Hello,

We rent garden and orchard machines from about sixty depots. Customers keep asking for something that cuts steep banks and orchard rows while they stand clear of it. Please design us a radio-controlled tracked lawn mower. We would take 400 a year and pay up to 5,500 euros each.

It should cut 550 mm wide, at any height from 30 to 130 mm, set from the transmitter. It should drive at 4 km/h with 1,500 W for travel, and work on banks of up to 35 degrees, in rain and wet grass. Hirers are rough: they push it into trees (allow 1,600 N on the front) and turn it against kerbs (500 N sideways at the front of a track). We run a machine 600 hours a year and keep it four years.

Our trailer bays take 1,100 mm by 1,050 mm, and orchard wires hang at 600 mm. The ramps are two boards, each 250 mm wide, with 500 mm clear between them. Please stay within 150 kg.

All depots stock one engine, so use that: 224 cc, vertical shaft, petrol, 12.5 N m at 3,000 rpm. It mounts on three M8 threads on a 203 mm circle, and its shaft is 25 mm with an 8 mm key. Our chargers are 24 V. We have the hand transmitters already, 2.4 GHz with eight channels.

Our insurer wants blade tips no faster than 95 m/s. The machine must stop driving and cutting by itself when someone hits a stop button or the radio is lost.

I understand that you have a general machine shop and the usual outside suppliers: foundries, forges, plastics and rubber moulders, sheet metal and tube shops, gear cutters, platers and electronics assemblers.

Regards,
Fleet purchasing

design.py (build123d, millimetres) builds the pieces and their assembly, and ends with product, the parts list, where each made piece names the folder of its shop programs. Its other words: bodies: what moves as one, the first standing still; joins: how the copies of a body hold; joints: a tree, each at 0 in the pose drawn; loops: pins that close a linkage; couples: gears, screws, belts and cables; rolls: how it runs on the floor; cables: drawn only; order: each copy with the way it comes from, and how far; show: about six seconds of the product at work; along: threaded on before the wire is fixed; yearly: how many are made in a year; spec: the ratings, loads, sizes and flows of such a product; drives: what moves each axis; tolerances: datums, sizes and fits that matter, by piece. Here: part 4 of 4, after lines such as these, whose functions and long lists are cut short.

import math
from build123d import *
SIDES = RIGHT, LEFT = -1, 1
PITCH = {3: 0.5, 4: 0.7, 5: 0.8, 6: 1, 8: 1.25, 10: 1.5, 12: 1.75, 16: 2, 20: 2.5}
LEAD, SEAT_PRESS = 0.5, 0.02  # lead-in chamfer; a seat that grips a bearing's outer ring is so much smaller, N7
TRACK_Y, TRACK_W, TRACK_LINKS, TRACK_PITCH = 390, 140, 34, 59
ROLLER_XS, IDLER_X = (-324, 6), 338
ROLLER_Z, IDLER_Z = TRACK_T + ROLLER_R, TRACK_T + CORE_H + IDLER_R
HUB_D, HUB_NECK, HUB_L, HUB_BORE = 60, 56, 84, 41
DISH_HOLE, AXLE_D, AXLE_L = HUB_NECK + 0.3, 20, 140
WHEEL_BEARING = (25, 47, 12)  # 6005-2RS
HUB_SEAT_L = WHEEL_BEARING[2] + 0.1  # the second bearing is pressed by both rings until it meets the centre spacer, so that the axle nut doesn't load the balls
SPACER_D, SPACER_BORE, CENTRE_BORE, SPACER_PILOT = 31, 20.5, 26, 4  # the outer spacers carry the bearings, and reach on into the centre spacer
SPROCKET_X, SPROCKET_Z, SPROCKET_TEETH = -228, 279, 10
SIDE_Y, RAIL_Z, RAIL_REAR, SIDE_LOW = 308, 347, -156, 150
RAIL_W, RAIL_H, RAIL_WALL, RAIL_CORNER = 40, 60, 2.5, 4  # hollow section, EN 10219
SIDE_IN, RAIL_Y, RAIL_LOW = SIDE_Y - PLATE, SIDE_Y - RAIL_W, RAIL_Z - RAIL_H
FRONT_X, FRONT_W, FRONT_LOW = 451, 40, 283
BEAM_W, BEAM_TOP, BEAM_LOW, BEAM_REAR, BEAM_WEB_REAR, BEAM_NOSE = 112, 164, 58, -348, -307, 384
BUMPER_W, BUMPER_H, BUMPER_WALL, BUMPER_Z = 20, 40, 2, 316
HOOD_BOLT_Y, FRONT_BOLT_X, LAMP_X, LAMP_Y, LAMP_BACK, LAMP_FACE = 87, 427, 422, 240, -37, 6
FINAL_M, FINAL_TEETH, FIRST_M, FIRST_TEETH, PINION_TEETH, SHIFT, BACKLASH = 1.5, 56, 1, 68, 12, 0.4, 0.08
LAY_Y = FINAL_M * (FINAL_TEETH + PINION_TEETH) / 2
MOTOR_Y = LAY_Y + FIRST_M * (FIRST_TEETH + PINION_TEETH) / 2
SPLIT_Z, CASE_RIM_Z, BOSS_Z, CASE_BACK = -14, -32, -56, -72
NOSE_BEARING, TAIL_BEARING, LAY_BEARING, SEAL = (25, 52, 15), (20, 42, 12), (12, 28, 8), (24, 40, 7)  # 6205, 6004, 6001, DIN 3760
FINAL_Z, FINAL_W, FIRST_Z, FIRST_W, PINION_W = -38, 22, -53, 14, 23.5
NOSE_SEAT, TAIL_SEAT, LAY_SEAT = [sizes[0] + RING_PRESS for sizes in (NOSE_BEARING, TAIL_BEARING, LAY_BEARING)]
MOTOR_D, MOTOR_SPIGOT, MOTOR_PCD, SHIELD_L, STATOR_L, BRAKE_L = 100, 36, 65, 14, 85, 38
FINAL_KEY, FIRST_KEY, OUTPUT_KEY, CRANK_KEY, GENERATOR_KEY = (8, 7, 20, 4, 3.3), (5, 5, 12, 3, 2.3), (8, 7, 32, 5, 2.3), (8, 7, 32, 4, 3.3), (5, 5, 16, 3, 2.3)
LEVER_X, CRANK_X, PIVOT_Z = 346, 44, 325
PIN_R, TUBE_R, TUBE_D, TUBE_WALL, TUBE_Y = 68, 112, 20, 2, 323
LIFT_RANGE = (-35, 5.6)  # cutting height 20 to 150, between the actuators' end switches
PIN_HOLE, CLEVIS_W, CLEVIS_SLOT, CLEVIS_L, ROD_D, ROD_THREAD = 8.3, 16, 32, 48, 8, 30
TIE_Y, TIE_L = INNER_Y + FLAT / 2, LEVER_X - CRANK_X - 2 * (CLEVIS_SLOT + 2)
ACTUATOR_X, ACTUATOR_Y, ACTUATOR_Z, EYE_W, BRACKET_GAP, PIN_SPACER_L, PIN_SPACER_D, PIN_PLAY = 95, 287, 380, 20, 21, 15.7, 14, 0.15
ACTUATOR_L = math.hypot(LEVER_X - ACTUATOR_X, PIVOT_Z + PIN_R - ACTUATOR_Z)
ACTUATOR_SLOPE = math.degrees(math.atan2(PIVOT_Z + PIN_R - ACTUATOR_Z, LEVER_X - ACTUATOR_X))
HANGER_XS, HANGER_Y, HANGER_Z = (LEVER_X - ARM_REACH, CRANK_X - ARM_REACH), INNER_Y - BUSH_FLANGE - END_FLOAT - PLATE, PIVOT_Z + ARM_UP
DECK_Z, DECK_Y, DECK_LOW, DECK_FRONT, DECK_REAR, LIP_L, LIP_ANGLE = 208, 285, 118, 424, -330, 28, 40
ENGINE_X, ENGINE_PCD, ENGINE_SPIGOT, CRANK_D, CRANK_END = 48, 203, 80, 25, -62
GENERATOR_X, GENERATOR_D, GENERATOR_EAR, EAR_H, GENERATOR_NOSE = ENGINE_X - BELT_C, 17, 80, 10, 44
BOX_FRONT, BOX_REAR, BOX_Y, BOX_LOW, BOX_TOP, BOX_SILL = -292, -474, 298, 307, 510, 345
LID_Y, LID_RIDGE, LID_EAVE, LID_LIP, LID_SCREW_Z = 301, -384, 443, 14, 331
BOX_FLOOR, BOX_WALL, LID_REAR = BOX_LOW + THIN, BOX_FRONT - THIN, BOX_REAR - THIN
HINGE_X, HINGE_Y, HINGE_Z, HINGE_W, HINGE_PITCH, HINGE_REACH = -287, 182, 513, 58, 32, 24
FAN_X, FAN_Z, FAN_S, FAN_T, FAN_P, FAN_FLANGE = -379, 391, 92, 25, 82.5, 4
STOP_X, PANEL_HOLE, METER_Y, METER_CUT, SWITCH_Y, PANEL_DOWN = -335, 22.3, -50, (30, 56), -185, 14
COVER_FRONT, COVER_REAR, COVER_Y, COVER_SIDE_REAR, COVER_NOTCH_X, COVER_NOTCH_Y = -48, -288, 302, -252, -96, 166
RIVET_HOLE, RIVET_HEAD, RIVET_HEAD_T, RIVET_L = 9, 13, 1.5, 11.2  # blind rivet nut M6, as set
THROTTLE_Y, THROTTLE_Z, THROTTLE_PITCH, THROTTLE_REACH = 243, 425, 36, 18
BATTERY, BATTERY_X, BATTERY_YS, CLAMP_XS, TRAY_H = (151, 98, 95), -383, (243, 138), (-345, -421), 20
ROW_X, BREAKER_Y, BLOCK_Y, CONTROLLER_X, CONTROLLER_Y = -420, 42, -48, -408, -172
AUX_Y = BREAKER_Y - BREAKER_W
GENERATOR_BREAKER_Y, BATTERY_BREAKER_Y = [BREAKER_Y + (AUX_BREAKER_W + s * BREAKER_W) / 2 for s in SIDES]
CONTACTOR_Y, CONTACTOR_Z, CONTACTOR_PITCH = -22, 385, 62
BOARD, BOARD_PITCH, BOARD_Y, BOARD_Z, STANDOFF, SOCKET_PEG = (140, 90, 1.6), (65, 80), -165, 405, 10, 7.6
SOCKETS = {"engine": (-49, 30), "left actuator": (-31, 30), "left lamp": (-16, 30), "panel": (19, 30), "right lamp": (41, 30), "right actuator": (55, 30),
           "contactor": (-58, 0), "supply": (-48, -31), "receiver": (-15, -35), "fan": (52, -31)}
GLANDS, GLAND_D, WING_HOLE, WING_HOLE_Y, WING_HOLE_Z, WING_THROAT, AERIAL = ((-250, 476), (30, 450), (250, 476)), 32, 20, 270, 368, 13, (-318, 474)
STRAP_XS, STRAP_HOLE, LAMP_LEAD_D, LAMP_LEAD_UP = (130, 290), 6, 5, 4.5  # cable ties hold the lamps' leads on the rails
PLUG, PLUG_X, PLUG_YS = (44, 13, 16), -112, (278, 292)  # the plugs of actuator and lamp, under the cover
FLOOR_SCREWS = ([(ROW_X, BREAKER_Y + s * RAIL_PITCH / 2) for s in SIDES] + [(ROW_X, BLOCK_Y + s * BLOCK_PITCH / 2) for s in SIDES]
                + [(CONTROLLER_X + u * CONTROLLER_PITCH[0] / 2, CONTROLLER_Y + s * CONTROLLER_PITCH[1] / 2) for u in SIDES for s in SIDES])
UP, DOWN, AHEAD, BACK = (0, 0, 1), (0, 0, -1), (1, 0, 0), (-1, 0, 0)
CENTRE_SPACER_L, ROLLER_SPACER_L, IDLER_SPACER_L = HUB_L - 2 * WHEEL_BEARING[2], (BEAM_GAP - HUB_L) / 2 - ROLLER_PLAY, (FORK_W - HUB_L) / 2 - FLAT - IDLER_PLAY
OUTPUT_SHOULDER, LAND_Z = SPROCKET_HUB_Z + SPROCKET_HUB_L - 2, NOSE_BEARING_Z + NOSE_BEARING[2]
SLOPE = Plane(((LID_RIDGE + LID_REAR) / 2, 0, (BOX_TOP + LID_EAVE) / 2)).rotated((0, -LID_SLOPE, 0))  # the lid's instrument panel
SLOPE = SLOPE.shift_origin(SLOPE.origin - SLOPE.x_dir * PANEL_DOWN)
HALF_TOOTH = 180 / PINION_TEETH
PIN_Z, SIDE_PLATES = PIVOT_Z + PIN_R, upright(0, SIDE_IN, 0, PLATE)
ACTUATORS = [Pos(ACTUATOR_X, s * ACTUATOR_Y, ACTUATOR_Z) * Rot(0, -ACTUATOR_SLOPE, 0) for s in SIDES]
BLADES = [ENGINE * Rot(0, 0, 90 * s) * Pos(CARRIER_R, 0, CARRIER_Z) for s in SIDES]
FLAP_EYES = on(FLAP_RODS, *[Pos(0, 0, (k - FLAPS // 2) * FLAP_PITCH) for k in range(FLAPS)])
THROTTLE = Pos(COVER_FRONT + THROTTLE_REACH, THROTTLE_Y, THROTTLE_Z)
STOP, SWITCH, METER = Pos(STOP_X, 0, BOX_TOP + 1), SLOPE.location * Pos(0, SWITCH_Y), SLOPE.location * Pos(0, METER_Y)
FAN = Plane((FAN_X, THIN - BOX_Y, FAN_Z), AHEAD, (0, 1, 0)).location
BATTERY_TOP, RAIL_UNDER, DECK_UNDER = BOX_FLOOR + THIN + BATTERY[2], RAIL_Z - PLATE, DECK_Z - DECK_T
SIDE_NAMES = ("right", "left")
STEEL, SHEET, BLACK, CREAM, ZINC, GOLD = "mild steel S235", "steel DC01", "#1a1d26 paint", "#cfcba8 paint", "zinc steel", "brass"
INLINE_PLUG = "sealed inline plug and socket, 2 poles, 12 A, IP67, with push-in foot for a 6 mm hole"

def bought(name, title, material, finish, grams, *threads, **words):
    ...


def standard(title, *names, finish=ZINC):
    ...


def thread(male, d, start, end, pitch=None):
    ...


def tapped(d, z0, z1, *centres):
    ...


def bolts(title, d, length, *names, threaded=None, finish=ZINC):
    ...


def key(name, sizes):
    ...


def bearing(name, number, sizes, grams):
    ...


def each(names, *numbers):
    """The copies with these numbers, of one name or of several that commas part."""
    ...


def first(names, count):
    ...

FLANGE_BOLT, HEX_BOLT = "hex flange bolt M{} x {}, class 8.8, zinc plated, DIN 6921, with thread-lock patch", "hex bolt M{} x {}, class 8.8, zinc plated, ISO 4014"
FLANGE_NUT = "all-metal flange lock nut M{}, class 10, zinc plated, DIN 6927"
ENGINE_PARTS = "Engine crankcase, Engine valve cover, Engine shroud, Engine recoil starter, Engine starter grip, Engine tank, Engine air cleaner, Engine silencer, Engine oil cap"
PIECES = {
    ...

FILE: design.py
    **bought("Voltmeter", "snap-in panel voltmeter 8 to 70 V, for a 56 x 30 cut-out", "ABS", "black plastic", 22),
    **bought("Gland", "split cable gland M32 x 1.5, nylon, with a slit three-hole insert for leads with plugs", "PA6", "black plastic", 32, thread(True, GLAND_D, (0, 0, 0), (0, 0, -9), 1.5)),
    **bought("Gland nut", "gland locknut M32 x 1.5, nylon", "PA6", "black plastic", 6, thread(False, GLAND_D, (0, 0, 0), (0, 0, 7), 1.5)),
    **bought("Cable tie", "push-mount cable tie 3.6 x 100 for a 6 mm hole, nylon, UV-stabilised", "PA66", "black plastic", 1, flexible=True),
    **bought("Actuator plug", INLINE_PLUG + ", key A", "PA66", "black plastic", 14), **bought("Lamp plug", INLINE_PLUG + ", key B", "PA66", "grey plastic", 14),
    **bought("Lid seal", "self-adhesive closed-cell foam strip 8 x 5, EPDM", "EPDM foam", "black rubber", 4),
    **bought("Wing grommet", "slit rubber grommet, 20 mm hole, 16 mm bore, 2 mm panel", "rubber", "black rubber", 2, flexible=True),
    **bought("Clevis", "clevis DIN 71752 G 8 x 32, yellow zinc plated", "steel", GOLD, 54, thread(False, ROD_D, (CLEVIS_L, 0, 0), (CLEVIS_SLOT, 0, 0))),
    **bought("Pivot bush", "flanged composite bush 16 x 18 x 12, flange 24", "steel, PTFE lined", "bronze", 6), **bought("Hanger bush", "flanged polymer plain bush 14 x 16 x 6, flange 22", "PA66", "grey plastic", 1),
    **bought("Shaft seal", "rotary shaft seal 24 x 40 x 7, type AS, nbr", "rubber NBR", "black rubber", 8),
    **bought("Generator bolt", "carriage bolt M8 x 25, DIN 603, class 8.8, zinc plated", "steel, class 8.8", ZINC, 17, thread(True, 8, (0, 0, -6), (0, 0, -25))),
    **bought("Generator nut", FLANGE_NUT.format(8), "steel", ZINC, 8, *tapped(8, 0, 9.4)), **bought("Blade nut", FLANGE_NUT.format(12), "steel", ZINC, 22, *tapped(12, 0, 13.8)),
    **bought("Cover foot nut", "blind rivet nut M6, flat head, sheet 0.5-3, steel", "steel", ZINC, 4, *tapped(6, -RAIL_WALL - 2, -RIVET_L), set=True),
    **bought("Crank pin", "shoulder screw 8 x 16, M6, ISO 7379, 12.9", "steel, class 12.9", "blackened steel", 14, thread(True, 6, (0, 0, -2.6), (0, 0, -11))),
    **bought("Castle nut", "castle nut M16, DIN 935, zinc plated", "steel", ZINC, 38, *tapped(16, 0, 13)), **bought("Spring pin", "spring pin 4 x 24, ISO 8752", "spring steel", "blackened steel", 2),
    **bought("Thumb screw", "knurled thumb screw M6 x 12, DIN 653", "steel", ZINC, 20, thread(True, 6, (0, 0, 0), (0, 0, -12))),
    **key("Output gear key", FINAL_KEY), **key("Layshaft key", FIRST_KEY), **key("Sprocket key", OUTPUT_KEY), **key("Crankshaft key", CRANK_KEY), **key("Generator key", GENERATOR_KEY),
    **bearing("Wheel bearing", 6005, WHEEL_BEARING, 80), **bearing("Nose bearing", 6205, NOSE_BEARING, 129), **bearing("Tail bearing", 6004, TAIL_BEARING, 69), **bearing("Layshaft bearing", 6001, LAY_BEARING, 22),
    **bolts(FLANGE_BOLT, 10, 40, "Bumper bolt", "Centre bolt", finish=GOLD), **bolts(FLANGE_BOLT, 10, 25, "Hood bolt", finish=GOLD), **bolts(FLANGE_BOLT, 8, 35, "Gearbox bolt"), **bolts(FLANGE_BOLT, 8, 16, "Lamp bolt", "Hanger screw"),
    **bolts(FLANGE_BOLT, 8, 20, "Sprocket bolt", "Engine bolt", "Carrier bolt", "Box bolt"), **bolts(FLANGE_BOLT, 6, 12, "Guard bolt"), **bolts(FLANGE_BOLT, 6, 16, "Cover foot bolt"),
    **bolts(HEX_BOLT, 8, 90, "Lever pin", threaded=22), **bolts(HEX_BOLT, 8, 40, "Anchor pin", threaded=22), **bolts(HEX_BOLT, AXLE_D, AXLE_L, "Axle bolt", threaded=52),
    **standard("ISO4017 M12x120", "Jack bolt"), **standard("ISO4017 M12x90", "Pivot bolt"), **standard("ISO4017 M12x30", "Blade bolt"),
    **standard("ISO7380 M6x12", "Cover tab bolt", finish="blackened steel"), **standard("ISO2338 8x20", "Carrier pin", finish="steel"),
    **standard("ISO4017 M6x120", "Battery bolt"), **standard("ISO4762 M6x16", "Motor screw"), **standard("ISO4762 M3x6", "Board screw"),
    **standard("ISO7380 M6x20", "Gear cover screw"), **standard("ISO7380 M5x8", "Lid screw", "Throttle screw"), **standard("ISO7380 M5x12", "Hinge screw"), **standard("ISO7380 M4x10", "Unit screw"), **standard("ISO7380 M4x35", "Fan screw"),
    **standard("ISO7040 M20", "Axle nut"), **standard("ISO7040 M12", "Pivot nut"), **standard("ISO7040 M10", "Bumper nut", "Hood nut"),
    **standard("ISO7040 M8", "Pin nut", "Flap rod nut", "Box nut"), **standard("ISO7040 M6", "Battery nut", "Crank pin nut"), **standard("ISO10511 M4", "Fan nut"),
    **standard("ISO4032 M12", "Fork nut", "Jack nut", "Jack lock nut", "Pulley nut"), **standard("ISO4032 M8", "Clevis lock nut"), **standard("ISO4032 M6", "Aerial nut"),
    **standard("ISO7089 M20", "Axle washer"), **standard("ISO7089 M16", "Sprocket washer"), **standard("ISO7089 M12", "Pivot washer", "Pulley washer"), **standard("ISO7089 M6", "Crank pin washer"),
    **standard("CLINCH M6", "Deck clinch nut", "Sill clinch nut", "Cover clinch nut"), **standard("CLINCH M5", "Hinge clinch nut"), **standard("CLINCH M4", "Box clinch nut"), **standard("STANDOFF M3x10", "Standoff"), **standard("ISO2338 6x20", "Dowel", finish="steel"),
}

BODIES, JOINS, JOINTS, LOOPS, COUPLES, DRIVES, ORDER = {"frame": []}, [], [], [], [], [], []
ACROSS = [0, 1, 0]


def join(how, one, *others):
    JOINS.extend([one, other, how] for other in others)


def joint(name, carrier, copies, at, axis=ACROSS, kind="hinge", **words):
    BODIES[name] = copies
    JOINTS.append({"name": name, "type": kind, "on": carrier, "moves": name, "at": list(at), "axis": list(axis), **words})


def put(copies, way=None, travel=None, **words):
    return {"put": copies, **({"from": list(way), "travel": travel} if way else {}), **words}


def group(name, *steps):
    ORDER.append({"group": name, "steps": list(steps)})
    return ["@" + name]


def steps(*listed):
    ORDER.extend(listed)


# The welded frame
steps(put(each("Front member, Rear member")))
for n, (s, side) in enumerate(zip(SIDES, SIDE_NAMES), 1):
    out, inward, rail, plate, beam = (0, s, 0), (0, -s, 0), *[f"{side.title()} {name}-1" for name in ("rail", "side plate", "track beam")]
    ribs = each("Gusset", n) + each("Drive rib", n, n + 2)
    join("weld", rail, plate, "Front member-1", f"Rail cap-{n}", *each("Pivot boss", n, n + 2), *each("Actuator lug", 2 * n - 1, 2 * n))
    join("weld", plate, beam, "Rear member-1", f"Rail cap-{n}", *ribs)
    join("weld", beam, *each("Beam inner plate, Bulkhead", n), *ribs)
    join("weld", f"Beam inner plate-{n}", f"Bulkhead-{n}")
    join("stake", rail, f"Cover foot nut-{n}")
    steps(put([rail], out, 60), put([plate], out, 60), put(each("Rail cap", n), BACK, 20), put([beam], out, 30), put(each("Beam inner plate", n), DOWN, 110), put(each("Bulkhead", n), DOWN, 110), put(ribs, out, 60),
          put(each("Pivot boss", n, n + 2), inward, 55), put(each("Actuator lug", 2 * n - 1, 2 * n), UP, 30), put(each("Cover foot nut", n), UP, 20))

# Wheels and gearmotors
# The jack nuts, which stay in the notches, slide the idlers along their slots, and the axle nuts clamp them there; they stand here as set
for n, (s, side) in enumerate(zip(SIDES, SIDE_NAMES), 1):
    out, inward = (0, s, 0), (0, -s, 0)
    for wheel, title, x, z in ((n, "rear roller", ROLLER_XS[0], ROLLER_Z), (n + 2, "middle roller", ROLLER_XS[1], ROLLER_Z), (n + 4, "idler", IDLER_X, IDLER_Z)):
        outer, inner = 2 * wheel - 1, 2 * wheel
        hub, *rims = each("Idler hub, Idler disc", n) if title == "idler" else each("Roller hub", wheel) + each("Roller dish", outer, inner)
        spacers = each("Idler spacer", 2 * n - 1, 2 * n) if title == "idler" else each("Roller spacer", outer, inner)
        join("weld", hub, *rims)
        join("press", hub, *each("Wheel bearing outer ring", outer, inner))
        joint(f"{side} {title}", "frame", [hub, *rims, *each("Wheel bearing outer ring", outer, inner)], (x, s * TRACK_Y, z))
        COUPLES.append({"follows": f"{side} {title}", "drive": f"{side} sprocket", "between": [rims[0], f"Sprocket-{n}"], "belt": f"Track-{n}"})
        built = group(f"{side} {title}", put([hub]), *[put([rim], way, 60) for rim, way in zip(rims, (out, inward))], put(each("Wheel bearing outer ring, Wheel bearing inner ring", outer), out, 25),
                      put(each("Centre spacer", wheel), inward, 90), put(each("Wheel bearing outer ring, Wheel bearing inner ring", inner), inward, 25),
                      put(spacers[:1], out, 25), put(spacers[1:], inward, 25))
        if title == "idler":
            jack = group(f"{side} jack", put(each("Idler fork", n)), put(each("Jack bolt", n), AHEAD, 125), *[put(each(name, n), BACK, 120) for name in ("Fork nut", "Jack lock nut", "Jack nut")])
            steps(put(jack, AHEAD, 270), put(built, AHEAD, 170))
        else:
            steps(put(built, DOWN, 110))
        steps(put(each("Axle washer", wheel), out, 20), put(each("Axle bolt", wheel), out, 150), put(each("Axle nut", wheel), inward, 26))

    rings, lugs = lambda name, *k: each(f"{name} bearing outer ring, {name} bearing inner ring", *k), range(4 * n - 3, 4 * n + 1)
    case, cover, shaft, layshaft = each("Gear case, Gear cover, Output shaft, Layshaft pinion", n)
    join("press", case, *each("Dowel", 2 * n - 1, 2 * n))
    join("press", cover, *each("Shaft seal", n))
    join("press", shaft, *each("Output gear, Nose bearing inner ring, Tail bearing inner ring, Spring pin", n))
    join("press", layshaft, *each("Layshaft gear", n), *each("Layshaft bearing inner ring", 2 * n - 1, 2 * n))
    joint(f"{side} sprocket", "frame", each("Output shaft, Output gear, Output gear key, Nose bearing inner ring, Tail bearing inner ring, Sprocket hub, Sprocket, Sprocket key, Sprocket washer, Castle nut, Spring pin", n)
          + each("Sprocket bolt", *lugs), (SPROCKET_X, s * TRACK_Y, SPROCKET_Z))
    joint(f"{side} layshaft", "frame", each("Layshaft pinion, Layshaft gear, Layshaft key", n) + each("Layshaft bearing inner ring", 2 * n - 1, 2 * n), (SPROCKET_X, s * (SIDE_IN + FINAL_Z), SPROCKET_Z + LAY_Y))
    joint(f"{side} motor", "frame", each("Motor rotor", n), (SPROCKET_X, s * (SIDE_IN + CASE_BACK), SPROCKET_Z + MOTOR_Y))
    COUPLES += [{"follows": f"{side} layshaft", "drive": f"{side} sprocket", "ratio": -FINAL_TEETH / PINION_TEETH, "between": each("Layshaft pinion, Output gear", n)},
                {"follows": f"{side} motor", "drive": f"{side} layshaft", "ratio": -FIRST_TEETH / PINION_TEETH, "between": each("Motor rotor, Layshaft gear", n)}]
    DRIVES.append({"joint": f"{side} sprocket", "by": each("Motor stator, Motor rotor", n), "rated": 59, "peak": 118, "speed": 680, "brake": True})  # 26.4 to 1, 4 km/h
    output = group(f"{side} output", put([shaft]), put(each("Output gear key", n), (-s, 0, 0), 12), put(each("Output gear", n), inward, 60), put(rings("Tail", n), inward, 20),
                   put(rings("Nose", n), out, 130))
    lay = group(f"{side} layshaft", put([layshaft]), put(each("Layshaft key", n), (-s * math.cos(math.radians(HALF_TOOTH)), 0, math.sin(math.radians(HALF_TOOTH))), 10), put(each("Layshaft gear", n), inward, 35),
                put(rings("Layshaft", 2 * n - 1), inward, 15), put(rings("Layshaft", 2 * n), out, 15))  # both bearings go on at the press, with the shaft's other end on the anvil
    train = group(f"{side} gear train", put(lay), put(output, DOWN, 40))
    gearbox = group(f"{side} gearmotor", put([case]), put(each("Dowel", 2 * n - 1, 2 * n), out, 20), put(each("Motor flange, Motor stator, Motor brake, Motor rotor", n), inward, 45), put(each("Motor screw", *lugs), out, 70),
                    put(train, out, 70), put([cover], out, 170), put(each("Gear cover screw", 2 * n - 1, 2 * n), out, 30), put(each("Shaft seal", n), out, 110))
    wheel = group(f"{side} sprocket", put(each("Sprocket hub", n)), put(each("Sprocket", n), inward, 30), put(each("Sprocket bolt", *lugs), inward, 30))
    steps(put(gearbox, path=[[0, -s * 146, 0], [0, 0, 250]]), put(each("Gearbox bolt", *lugs), out, 45), put(each("Sprocket key", n), (-s, 0, 0), 10), put(wheel, out, 80),
          put(each("Sprocket washer", n), out, 35), put(each("Castle nut", n), out, 30), put(each("Spring pin", n), AHEAD, 30))

# The lift: two parallelograms, worked by two actuators
PUSH = (math.cos(math.radians(ACTUATOR_SLOPE)), 0, math.sin(math.radians(ACTUATOR_SLOPE)))
stroke = lambda angle: math.hypot(LEVER_X + PIN_R * math.sin(math.radians(angle)) - ACTUATOR_X, PIVOT_Z + PIN_R * math.cos(math.radians(angle)) - ACTUATOR_Z) - ACTUATOR_L
STROKE = [round(stroke(angle), 1) for angle in LIFT_RANGE]
joint("lift", "frame", each("Cross tube") + first("Outer lever, Inner lever, Pivot sleeve, Pivot bolt, Pivot nut, Lever pin, Pin nut, Hanger bush", 2) + first("Pin spacer", 4), (LEVER_X, 0, PIVOT_Z), range=list(LIFT_RANGE),
      holds_by=each("Actuator housing, Actuator rod"))  # both actuators hold it, and one is named
joint("deck", "lift", each(f"Deck, Belt guard, Generator stator, V-belt, {ENGINE_PARTS}") + first("Deck hanger, Hanger pin, Hanger screw, Flap rod nut, Deck clinch nut, Guard bolt", 4)
      + first("Deck cross rib, Deck long rib, Flap rod, Generator bolt, Generator nut", 2) + first("Engine bolt", 3), (HANGER_XS[0], 0, HANGER_Z))
join("weld", "Cross tube-1", *first("Outer lever, Inner lever", 2))
steps(*[put(each("Pivot bush", k, k + 4), (0, s * way, 0), 20) for k, s, way in ((1, RIGHT, 1), (2, RIGHT, -1), (3, LEFT, 1), (4, LEFT, -1))], put(first("Pivot sleeve", 4)[::2], (0, RIGHT, 0), 60), put(first("Pivot sleeve", 4)[1::2], (0, LEFT, 0), 60))
steps(put(first("Cable tie", 4), UP, 20))
for n, s in enumerate(SIDES, 1):
    steps(put(each("Actuator housing, Actuator tube, Actuator rod", n), UP, 60), put(each("Anchor pin", n), (0, -s, 0), 50), put(each("Pin nut", n + 2), (0, s, 0), 20))
steps(put(group("lift lever", put(each("Cross tube")), *[put(each(name, n), (0, s, 0), 80) for name in ("Inner lever", "Outer lever") for n, s in enumerate(SIDES, 1)],
                *[put(each(name, n), (0, way * s, 0), 15) for name, way in (("Hanger bush", -1), ("Hanger pin", 1)) for n, s in enumerate(SIDES, 1)]), UP, 120))
for n, (s, side) in enumerate(zip(SIDES, SIDE_NAMES), 1):
    out, inward = (0, s, 0), (0, -s, 0)
    for k, arm in ((n, f"Inner lever-{n}"), (n + 2, f"Rear crank-{n}")):
        join("press", f"Pivot boss-{k}", *each("Pivot bush", 2 * k - 1, 2 * k))
        join("press", arm, f"Hanger bush-{k}")
        join("weld", f"Deck hanger-{k}", "Deck-1", f"Deck cross rib-{(k + 1) // 2}")
    join("weld", f"Deck long rib-{n}", "Deck-1", *first("Deck cross rib", 2), *each("Deck hanger", n, n + 2))
    join("weld", f"Deck cross rib-{n}", "Deck-1")
    joint(f"{side} crank", "frame", each("Rear crank, Pivot washer, Crank pin, Crank pin washer, Crank pin nut", n) + each("Pivot sleeve, Pivot bolt, Pivot nut, Hanger bush", n + 2), (CRANK_X, s * TIE_Y, PIVOT_Z))
    joint(f"{side} tie", "lift", each("Tie rod", n) + each("Clevis, Clevis lock nut", n, n + 2), (LEVER_X, s * TIE_Y, PIN_Z))
    joint(f"{side} actuator", "frame", each("Actuator housing, Actuator tube", n), (ACTUATOR_X, s * ACTUATOR_Y, ACTUATOR_Z))
    joint(f"{side} ram", f"{side} actuator", each("Actuator rod", n), (LEVER_X, s * ACTUATOR_Y, PIN_Z), PUSH, "slide", range=STROKE)
    LOOPS += [{"between": [f"{side} tie", f"{side} crank"], "at": [CRANK_X, s * TIE_Y, PIN_Z], "axis": ACROSS}, {"between": ["deck", f"{side} crank"], "at": [HANGER_XS[1], s * TIE_Y, HANGER_Z], "axis": ACROSS},
              {"between": [f"{side} ram", "lift"], "at": [LEVER_X, s * ACTUATOR_Y, PIN_Z], "axis": ACROSS}]
    DRIVES.append({"joint": f"{side} ram", "by": each("Actuator housing, Actuator rod", n), "rated": 2000, "peak": 2000, "speed": 6, "brake": True})
    crank = group(f"{side} crank", put(each("Rear crank", n)), put(each("Hanger bush", n + 2), inward, 15), put(each("Hanger pin", n + 2), out, 15))
    tie = group(f"{side} tie", put(each("Tie rod", n)), *[put(each(name, k), way, 35) for name in ("Clevis lock nut", "Clevis") for k, way in ((n, AHEAD), (n + 2, BACK))])
    steps(put(crank, inward, 20), put(each("Pivot washer", n), out, 20), put(each("Pivot bolt", n, n + 2), out, 100), put(each("Pivot nut", n, n + 2), inward, 30),
          put(tie, path=[[0, 0, 22], [-45, 0, 0], [0, 0, 80]]), put(each("Pin spacer", 2 * n - 1, 2 * n), AHEAD, 30), put(each("Lever pin, Crank pin", n), out, 100), put(each("Crank pin washer", n), inward, 20),
          put(each("Pin nut, Crank pin nut", n), inward, 20))  # the nuts of lever pins and anchor pins are run down only until the play is gone

# Deck and cutter
# The generator is levered back in its slots against the rear cross rib, and two nuts clamp it from above; it stands here as set
# Belt and tracks are endless, and are slipped over their slackened wheels
joint("blade", "deck", each("Engine crankshaft, Crankshaft key, Blade hub, Blade carrier, Centre bolt") + first("Carrier pin, Carrier bolt, Blade bush, Blade bolt, Blade nut", 2), (ENGINE_X, 0, DECK_Z), DOWN)
for n, (side, place) in enumerate(zip(SIDE_NAMES, BLADES), 1):  # a stone folds a blade back, and it flies out again
    joint(f"{side} blade", "blade", each("Blade", n), place.position, DOWN, holds_by="load")
join("press", "Blade hub-1", *first("Carrier pin", 2))
joint("generator", "deck", each("Generator rotor, Generator key, Generator pulley, Pulley washer, Pulley nut"), (GENERATOR_X, 0, DECK_Z), DOWN)
COUPLES.append({"follows": "generator", "drive": "blade", "between": each("Generator pulley, Blade hub"), "belt": "V-belt-1"})
DRIVES.append({"joint": "blade", "by": each("Engine crankcase, Engine crankshaft"), "rated": 12, "peak": 12.5, "speed": 18000})  # the tips run at 86 m/s
join("press", "Deck-1", *first("Deck clinch nut", 4))
flaps = []
for n, place in enumerate(FLAP_EYES, 1):  # the rods' lock nuts are run down only until they touch the deck's walls
    join("press", f"Flap bush-{n}", f"Flap-{n}")
    joint(f"flap {n}", "deck", each("Flap, Flap bush", n), place.position, slack=True)
    flaps.append(put(group(f"flap {n}", put(each("Flap", n)), put(each("Flap bush", n), ACROSS, 85)), DOWN, 90))
deck = group("deck", put(each("Deck")), put(first("Deck hanger, Deck clinch nut", 4), UP, 20), put(first("Deck cross rib", 2), UP, 160), put(first("Deck long rib", 2), UP, 50),
             *flaps, put(first("Flap rod", 2), (0, RIGHT, 0), 600),
             put(each("Flap rod nut", 1, 4), (0, RIGHT, 0), 20), put(each("Flap rod nut", 2, 3), (0, LEFT, 0), 20), put(each("Generator stator, Generator rotor"), UP, 55), put(first("Generator bolt", 2), DOWN, 30),
             put(first("Generator nut", 2), UP, 20), put(each("Generator key"), AHEAD, 10), put(each("Generator pulley"), DOWN, 40), put(each("Pulley washer"), DOWN, 25), put(each("Pulley nut"), DOWN, 25))
steps(put(deck, DOWN, 260))
for n, s in enumerate(SIDES, 1):
    steps(put(each("Hanger screw", n, n + 2), (0, -s, 0), 25))
hub = group("blade hub", put(each("Blade hub")), put(first("Carrier pin", 2), DOWN, 20))
cutter = group("cutter", put(each("Blade carrier")), put(first("Blade", 2), DOWN, 20), put(first("Blade bush", 2), DOWN, 20), put(first("Blade bolt", 2), DOWN, 35), put(first("Blade nut", 2), UP, 25))
steps(put(each(f"{ENGINE_PARTS}, Engine crankshaft"), UP, 300), put(first("Engine bolt", 3), DOWN, 30), put(each("Crankshaft key"), AHEAD, 12), put(hub, DOWN, 70), put(each("V-belt"), in_place="wound"),
      put(each("Belt guard"), DOWN, 100), put(first("Guard bolt", 4), DOWN, 20), put(cutter, DOWN, 40), put(each("Centre bolt") + first("Carrier bolt", 2), DOWN, 50), put(first("Track", 2), in_place="wound"))

# Box, cover and front end
joint("lid", "frame", each("Lid, Stop button label, Stop button body, Stop button nut, Stop button contacts, Main switch body, Main switch nut, Main switch contacts, Voltmeter") + first("Hinge lid leaf", 2) + first("Lid screw", 4),
      (HINGE_X, 0, HINGE_Z), range=[0, 95], holds_by=each("Hinge fixed leaf, Hinge lid leaf"), after={"thumb screw": 5400})
joint("thumb screw", "frame", each("Thumb screw"), (LID_REAR, 0, LID_SCREW_Z), BACK, "screw", pitch=PITCH[6], range=[0, 5400], comes_out=True)
joint("stop button", "lid", each("Stop button head"), (STOP_X, 0, BOX_TOP), DOWN, "slide", range=[0, 5], holds_by=each("Stop button body, Stop button head"))  # a twist lets it go
joint("main switch", "lid", each("Main switch handle"), SWITCH.position, SLOPE.z_dir, range=[-90, 0], holds_by=each("Main switch body, Main switch handle"))
joint("throttle", "frame", each("Throttle lever"), THROTTLE.position, range=[0, 70], holds_by=each("Throttle base, Throttle lever"))
joint("fan", "frame", each("Fan rotor"), FAN.position)
join("press", "Box-1", *first("Box clinch nut", len(FLOOR_SCREWS) + 2), *first("Standoff", 6), *first("Hinge clinch nut", 4), "Sill clinch nut-1")
join("weld", "Box-1", *first("Cover bracket, Grille cowl", 2))
join("glue", "Box-1", "Lid seal-1")
for n, side in enumerate(SIDE_NAMES, 1):
    join("snap", f"{side.title()} rail-1", *each("Cable tie", n, n + 2), *each("Actuator plug, Lamp plug", n))
    join("press", f"Cover bracket-{n}", f"Cover clinch nut-{n}")
join("snap", "DIN rail-1", *first("Circuit breaker", 2), "Auxiliary breaker-1")
join("clamp", "DIN rail-1", *first("End clamp", 2))
join("snap", "Motor cover-1", *first("Wing grommet", 2))
join("snap", "Lid-1", "Voltmeter-1")
PANEL, UNDER_PANEL = tuple(SLOPE.z_dir), tuple(-SLOPE.z_dir)
box = group("box", put(each("Box")), put(first("Cover bracket", 2), AHEAD, 15), *[put(each("Grille cowl", n), (0, s, 0), 45) for n, s in enumerate(SIDES, 1)], put(first("Box clinch nut", 8) + first("Cover clinch nut", 2), DOWN, 10), put(each("Box clinch nut", 9, 10) + first("Standoff", 6) + first("Gland", 3) + each("Sill clinch nut"), AHEAD, 45),
            put(first("Hinge clinch nut", 4) + first("Gland nut", 3), BACK, 10), put(each("Control board"), BACK, 20), put(first("Board screw", 6), BACK, 15), put(each("Contactor"), BACK, 20),
            put(each("Unit screw", 9, 10), BACK, 15), put(each("Fan frame, Fan rotor"), (0, LEFT, 0), 30), put(first("Fan screw", 4), (0, RIGHT, 0), 45), put(first("Fan nut", 4), (0, LEFT, 0), 15),
            put(each("DIN rail, Distribution block, Motor controller"), UP, 210), put(first("Unit screw", 8), UP, 60),
            put(each("End clamp", 1), (0, LEFT, 0), 95), put(each("Auxiliary breaker, Receiver"), UP, 210), *[put(each("Circuit breaker", n), UP, 210) for n in (1, 2)], put(each("End clamp", 2), (0, LEFT, 0), 15),
            put(each("Unit screw", 11, 12), UP, 30), put(each("Lid seal"), UP, 10))
lid = group("lid", put(each("Lid")), put(each("Stop button label"), UP, 10), put(each("Stop button body, Stop button head"), UP, 25), put(each("Stop button nut"), DOWN, 20), put(each("Stop button contacts"), DOWN, 20),
            put(each("Main switch body, Main switch handle, Voltmeter"), PANEL, 30), put(each("Main switch nut"), UNDER_PANEL, 20), put(each("Main switch contacts"), UNDER_PANEL, 20),
            put(first("Hinge fixed leaf, Hinge lid leaf", 2), UP, 50), put(first("Lid screw", 4), DOWN, 15))
cover = group("cover", put(each("Motor cover")), put(first("Wing grommet", 2), AHEAD, 10), put(each("Throttle base, Throttle lever"), AHEAD, 20), put(first("Throttle screw", 2), BACK, 15))
bumper = group("bumper", put(each("Bumper")), put(first("Bumper sleeve", 4), BACK, 25))
OVER_DECK = [[0, 0, -70], [540, 0, 0]]  # the way from under the rails, out under the front member
steps(put(box, UP, 220), put(first("Box bolt", 4), UP, 30), put(first("Box nut", 4), DOWN, 20), put(each("Battery tray"), UP, 210), put(first("Battery", 2), UP, 210), put(each("Battery clamp"), UP, 110),
      put(first("Battery bolt", 2), UP, 130), put(first("Battery nut", 2), DOWN, 25), put(each("Aerial"), (0, LEFT, 0), 20), put(each("Aerial nut"), (0, RIGHT, 0), 15),
      put(lid, UP, 210), put(first("Hinge screw", 4), AHEAD, 20), put(each("Thumb screw"), BACK, 20),
      put(first("Actuator plug, Lamp plug", 2), UP, 25), put(cover, UP, 180), put(first("Cover tab bolt, Cover foot bolt", 2), UP, 25),
      put(first("Lamp housing, Lamp lens", 2), UP, 30), put(first("Lamp bolt", 2), path=[[0, 0, -85], [120, 0, 0]]),
      put(each("Lamp hood"), UP, 90), put(first("Hood bolt", 2), UP, 35), put(first("Hood nut", 2), path=OVER_DECK),
      put(bumper, AHEAD, 30), put(first("Bumper bolt", 4), AHEAD, 50), put(first("Bumper nut", 4), path=[[-25, 0, 0], [0, 0, -55], [100, 0, 0]]))


def cable(d, colour, *corners):
    """A cable along straight runs between corners (x, y, z), on the frame or on the body named first, bent to 3.3 diameters."""
    bodies, points = [c[0] if len(c) == 4 else "frame" for c in corners], [Vector(*c[-3:]) for c in corners]
    ways = [(b - a).normalized() for a, b in zip(points, points[1:])]
    through = [(bodies[0], points[0], ways[0])]
    for body, point, before, after in zip(bodies[1:], points[1:], ways, ways[1:]):
        reach = 3.3 * d * math.tan(math.radians(before.get_angle(after) / 2))
        through += [(body, point - before * reach, before), (body, point + after * reach, after)]
    through.append((bodies[-1], points[-1], ways[-1]))
    return {"d": d, "finish": colour + " rubber", "through": [[body, [round(v, 1) for v in point], [round(v, 3) for v in way]] for body, point, way in through]}


def plug(name):
    """The y and z of one of the control board's sockets."""
    u, v = SOCKETS[name]
    return BOARD_Y - u, BOARD_Z + v


def from_board(name, x, aside=0):
    """From one of the board's sockets, or a pole so far to its left, straight back to that x."""
    y, z = plug(name)
    return (BOX_FRONT - STANDOFF - BOARD[2], y + aside, z), (x, y + aside, z)


def arch(start, end, z):
    return start, (*start[:2], z), (*end[:2], z), end


def down_to(y):
    """Down in front of a gearbox, and into the plug on the rail at that y."""
    rear, z = PLUG_X - PLUG[0] / 2, RAIL_Z + PLUG[2] / 2
    return (rear - 21, y, 440), (rear - 21, y, z), (rear, y, z)


def on_from(y, s, height):
    """Out of that plug, and through the cover's wing at that height."""
    front, z = PLUG_X + PLUG[0] / 2, RAIL_Z + PLUG[2] / 2
    return (front, y, z), (front + 11, y, z), (COVER_FRONT - 15, s * WING_HOLE_Y, height), (COVER_FRONT + 25, s * WING_HOLE_Y, height)


def on_panel(x, y, z):
    return "lid", *SLOPE.from_local_coords((x, y, z))


# Rails: 24 V from two 12 V 12 Ah batteries, through an 80 A breaker to the distribution block; the generator feeds the block with 28 V 71 A through the other 80 A breaker.
#   Drive rail, 24 V, 80 A lasting and 160 A peak, 10 mm2 with 125 C insulation: block, contactor, motor controller. Each motor takes 37 A rated and 74 A peak; at rated load both take 63 A at 28 V, which the generator gives.
#   Each motor's phases (4 mm2), Hall sensors and brake share one cable to the controller.
#   Auxiliary rail, 24 V 10 A, 2.5 mm2, from the block through the 16 A breaker to the board's fuse: main switch, voltmeter, fan, lamps (relay K3), and the 5 V 0.5 A converter for logic and receiver.
#   Run rail, 24 V 10 A, behind the stop button: the contactor's coil, both actuators (3 A each, reversed by K1 and K2), the starter solenoid (K4), and the coils of K1, K2, K4 and K5.
#   Without it the ignition relay K5 drops and earths the magneto, as the button's other contact does too. The board senses the run rail and switches the contactor's return: after a stop, or with the radio lost,
#   it keeps every output off until the transmitter's arming switch has been turned off and on again.
POLE_X, POLE_Z, BREAKER_Z, BLOCK_Z, CONTROLLER_Z, STUD_X, STUD_Z, OUT_Z = BATTERY_X + 63.5, BATTERY_TOP + 8, BOX_FLOOR + 52, BOX_FLOOR + 42, BOX_FLOOR + 48, BOX_WALL - 34, CONTACTOR_Z + 32, 481
LOOP_X, TERMINAL_X, TERMINAL_Z = -236, GENERATOR_X - 30, DECK_Z + 144  # the cables to the deck lie in loops, which its travel draws out
WAY = lambda k: (ROW_X - 10, BLOCK_Y + 8 * k, BLOCK_Z)  # the block's small terminals: plus on the left, minus on the right
CABLES = [
    cable(6, "black", *arch((POLE_X, BATTERY_YS[0] - 32, POLE_Z), (POLE_X, BATTERY_YS[1] + 32, POLE_Z), 436)),

    cable(6, "red", *arch((POLE_X, BATTERY_YS[1] - 32, POLE_Z), (ROW_X + 31, BATTERY_BREAKER_Y, BREAKER_Z), 436)),
    cable(6, "red", *arch((ROW_X - 31, BATTERY_BREAKER_Y, BREAKER_Z), (ROW_X + 10, BLOCK_Y + 15, BLOCK_Z), 405)),
    cable(6, "black", (POLE_X, BATTERY_YS[0] + 32, POLE_Z), (POLE_X, BATTERY_YS[0] + 32, 452), (ROW_X + 10, 230, 452), (ROW_X + 10, BLOCK_Y - 15, 452), (ROW_X + 10, BLOCK_Y - 15, BLOCK_Z)),
    cable(6, "red", WAY(1), (*WAY(1)[:2], STUD_Z), (STUD_X, CONTACTOR_Y + 13, STUD_Z)),
    cable(6, "red", (STUD_X, CONTACTOR_Y - 13, STUD_Z), (CONTROLLER_X + 36, CONTACTOR_Y - 13, STUD_Z), (CONTROLLER_X + 36, CONTROLLER_Y + 52, STUD_Z), (CONTROLLER_X + 36, CONTROLLER_Y + 52, CONTROLLER_Z)),
    cable(6, "black", *arch(WAY(-3), (CONTROLLER_X - 36, CONTROLLER_Y + 52, CONTROLLER_Z), 395)),
    cable(6, "red", *arch((ROW_X - 31, GENERATOR_BREAKER_Y, BREAKER_Z), WAY(3), 393)),
    cable(6, "red", *arch((ROW_X - 31, AUX_Y, BREAKER_Z), WAY(2), 382)),
    cable(6, "red", (ROW_X + 31, GENERATOR_BREAKER_Y, BREAKER_Z), (ROW_X + 31, 34, 446), (LOOP_X, 34, 446), (LOOP_X, 100, 446), (-165, 100, 450), ("deck", -165, 25, 425), ("deck", TERMINAL_X, 15, 400), ("deck", TERMINAL_X, 15, TERMINAL_Z)),
    cable(6, "black", WAY(-1), (*WAY(-1)[:2], 425), (-365, 34, 454), (LOOP_X, 34, 454), (LOOP_X, 95, 475), (-155, 95, 475), ("deck", -155, -15, 445), ("deck", TERMINAL_X, -15, 405), ("deck", TERMINAL_X, -15, TERMINAL_Z)),
    cable(6, "red", ("deck", GENERATOR_X - 27, 15, 348), ("deck", -120, 30, 348), ("deck", -60, 92, 330), ("deck", ENGINE_X - 70, 92, 330)),
    cable(6, "black", ("deck", GENERATOR_X - 27, -15, 348), ("deck", -120, -15, 348), ("deck", -70, -15, 320), ("deck", ENGINE_X - 78.6, -15, 320)),
    cable(6, "black", *from_board("engine", -330), (-330, 25, 450), (LOOP_X, 25, 450), (LOOP_X, -120, 450), (-160, -120, 450), ("deck", -160, -62, 352), ("deck", -90, -45, 305), ("deck", ENGINE_X - 66.2, -45, 305)),
    cable(4, "black", *from_board("supply", -362, -3.6), (*WAY(-2)[:2], 374), WAY(-2)),
    cable(4, "red", *from_board("supply", -350, 3.6), (-360, -50, 386), (ROW_X + 31, AUX_Y, 390), (ROW_X + 31, AUX_Y, BREAKER_Z)),
    cable(4, "black", *from_board("contactor", -322), (BOX_WALL - 11, -60, 434), (BOX_WALL - 11, CONTACTOR_Y - 4, 434), (BOX_WALL - 11, CONTACTOR_Y - 4, STUD_Z)),
    cable(5, "grey", *from_board("receiver", -335), (-355, -150, 363), (CONTROLLER_X + 29, -150, 363)),
    cable(4, "grey", (CONTROLLER_X - 29, -150, 366), (-455, -150, 366), (-455, -150, BOX_FLOOR + 42)),
    cable(3, "black", (CONTROLLER_X - 15, CONTROLLER_Y + 42, 361), (CONTROLLER_X - 15, -100, 361), (CONTROLLER_X - 15, -100, 440), (CONTROLLER_X - 15, BOX_Y - 26, 440),
          (AERIAL[0], BOX_Y - 26, AERIAL[1]), (AERIAL[0], BOX_Y - 11, AERIAL[1])),
    cable(3, "black", *from_board("fan", -318), (-318, -283, FAN_Z), (FAN_X + 45.8, -283, FAN_Z)),
    cable(6, "black", *from_board("panel", STOP_X), (-405, -140, 450), ("lid", STOP_X + 5, -85, 472), ("lid", STOP_X + 5, -50, 480), ("lid", STOP_X + 5, -19, 480)),
    cable(4, "black", ("lid", STOP_X - 15, -8, 496), ("lid", -388, -8, 496), on_panel(0, -4, -10), on_panel(0, METER_Y + 27.8, -10)),
    cable(4, "black", on_panel(0, METER_Y - 27.8, -10), on_panel(0, -115, -10), on_panel(5, -140, -30), on_panel(5, SWITCH_Y + 19, -30)),
    cable(5, "black", (THROTTLE.position.X, THROTTLE_Y + 7, THROTTLE_Z - 30), (THROTTLE.position.X, THROTTLE_Y + 7, 366), (-35, 200, 325), (-120, 170, 290),
          ("deck", -30, 150, 260), ("deck", 70, 160, 320), ("deck", 70, 77, 320)),  # the throttle's Bowden cable
]
for s, side, place, start in zip(SIDES, SIDE_NAMES, ACTUATORS, ([(-432, -222, 420), (-360, -250, 470.5)], [(-384, -222, 470.5), (-384, 250, 470.5)])):
    lift_x, lamp_x, inlet = -351 - 6 * s, -363 - 5 * s, lambda x: (f"{side} actuator", *(place * Pos(x, 0, 44)).position)
    lift_y, lamp_y = [s * y for y in PLUG_YS]
    CABLES += [cable(9, "black", (CONTROLLER_X + s * 24, CONTROLLER_Y - 50, CONTROLLER_Z), *start, (SPROCKET_X, s * 250, 470.5), (SPROCKET_X, s * 190, 470.5), (SPROCKET_X, s * 190, SPROCKET_Z + MOTOR_Y + MOTOR_D / 2)),
               cable(6, "black", *from_board(side + " actuator", lift_x), *[(lift_x, plug("left actuator")[0], OUT_Z)][:s + 1], (lift_x, s * 245, OUT_Z), (-185, s * 245, OUT_Z), *down_to(lift_y)),
               cable(6, "black", *on_from(lift_y, s, WING_HOLE_Z + 4), (20, s * ACTUATOR_Y, 384), inlet(-30), inlet(9)),
               cable(LAMP_LEAD_D, "black", *from_board(side + " lamp", lamp_x), (lamp_x, plug(side + " lamp")[0], OUT_Z), (lamp_x, s * 255, OUT_Z), (-190, s * 255, OUT_Z), *down_to(lamp_y)),
               cable(LAMP_LEAD_D, "black", *on_from(lamp_y, s, WING_HOLE_Z - 4), (15, s * ACTUATOR_Y, RAIL_Z + LAMP_LEAD_UP), (345, s * ACTUATOR_Y, RAIL_Z + LAMP_LEAD_UP), (370, s * 265, 368), (LAMP_X + LAMP_BACK, s * 265, 368))]

# Sizes that are held closer than usual: the bearings' seats, and the lengths that keep the axle nuts' load off the balls
seats = lambda band, *places: [{"at": [0, d / 2, z], "size": band} for d, z in places]
shoulders = lambda d, *zs: [{"at": [d / 2, 0, z], "place": 0.05} for z in zs]
HUB_SHOULDER_ZS = [s * (HUB_L / 2 - HUB_SEAT_L) for s in SIDES]
HUB_FITS = (seats("JS7", *[(WHEEL_BEARING[1] - SEAT_PRESS, s * (HUB_L - HUB_SEAT_L) / 2) for s in SIDES])
            + shoulders((HUB_BORE + WHEEL_BEARING[1]) / 2, *HUB_SHOULDER_ZS))
TOLERANCES = {"Output shaft": {"features": seats("h5", (TAIL_SEAT, BOSS_Z - TAIL_BEARING[2] / 2), (NOSE_SEAT, LAND_Z - NOSE_BEARING[2] / 2))},
              "Layshaft pinion": {"features": seats("h5", (LAY_SEAT, BOSS_Z - LAY_BEARING[2] / 2), (LAY_SEAT, SPLIT_Z + LAY_BEARING[2] / 2))},
              "Centre spacer": {"features": shoulders((SPACER_D + CENTRE_BORE) / 2, CENTRE_SPACER_L)}, "Roller hub": {"features": HUB_FITS}, "Idler hub": {"features": HUB_FITS}}

product = {
    "name": "Radio-controlled tracked lawn mower robot",
    "yearly": 400,
    "pieces": PIECES, "bodies": BODIES, "joins": JOINS, "joints": JOINTS, "loops": LOOPS, "couples": COUPLES, "drives": DRIVES, "order": ORDER, "cables": CABLES, "tolerances": TOLERANCES,
    # The wheels roll on the tracks, which lie on the floor; the sprockets drive them, and steer by running at two speeds
    "rolls": {"along": [1, 0, 0], "driven_by": "right rear roller",
              "wheels": [["right rear roller", "Roller dish-1"], ["left rear roller", "Roller dish-3"], ["right idler", "Idler disc-1"], ["left idler", "Idler disc-2"]]},
    "show": [{"move": {"lift": -26, "blade": 720}, "seconds": 1.5}, {"move": {"blade": 2880, "right sprocket": 360, "left sprocket": 360}, "seconds": 3, "steady": True}, {"move": {"lift": 0, "blade": 3600}, "seconds": 1.5}],
    "spec": {"size": [960, 930, 560], "grams": 150000, "volts": 24, "watts": 1500,
             "loads": [{"on": "Sprocket-1", "newtons": 1500, "way": [0, 0, -1]}, {"on": "Bumper-1", "newtons": 1600, "way": [-1, 0, 0], "at": [FRONT_X + BUMPER_W, 0, BUMPER_Z]},
                       {"on": "Left track beam-1", "newtons": 500, "way": [0, 1, 0], "at": [IDLER_X, TRACK_Y + BEAM_W / 2, BEAM_LOW + 10]}]},
}
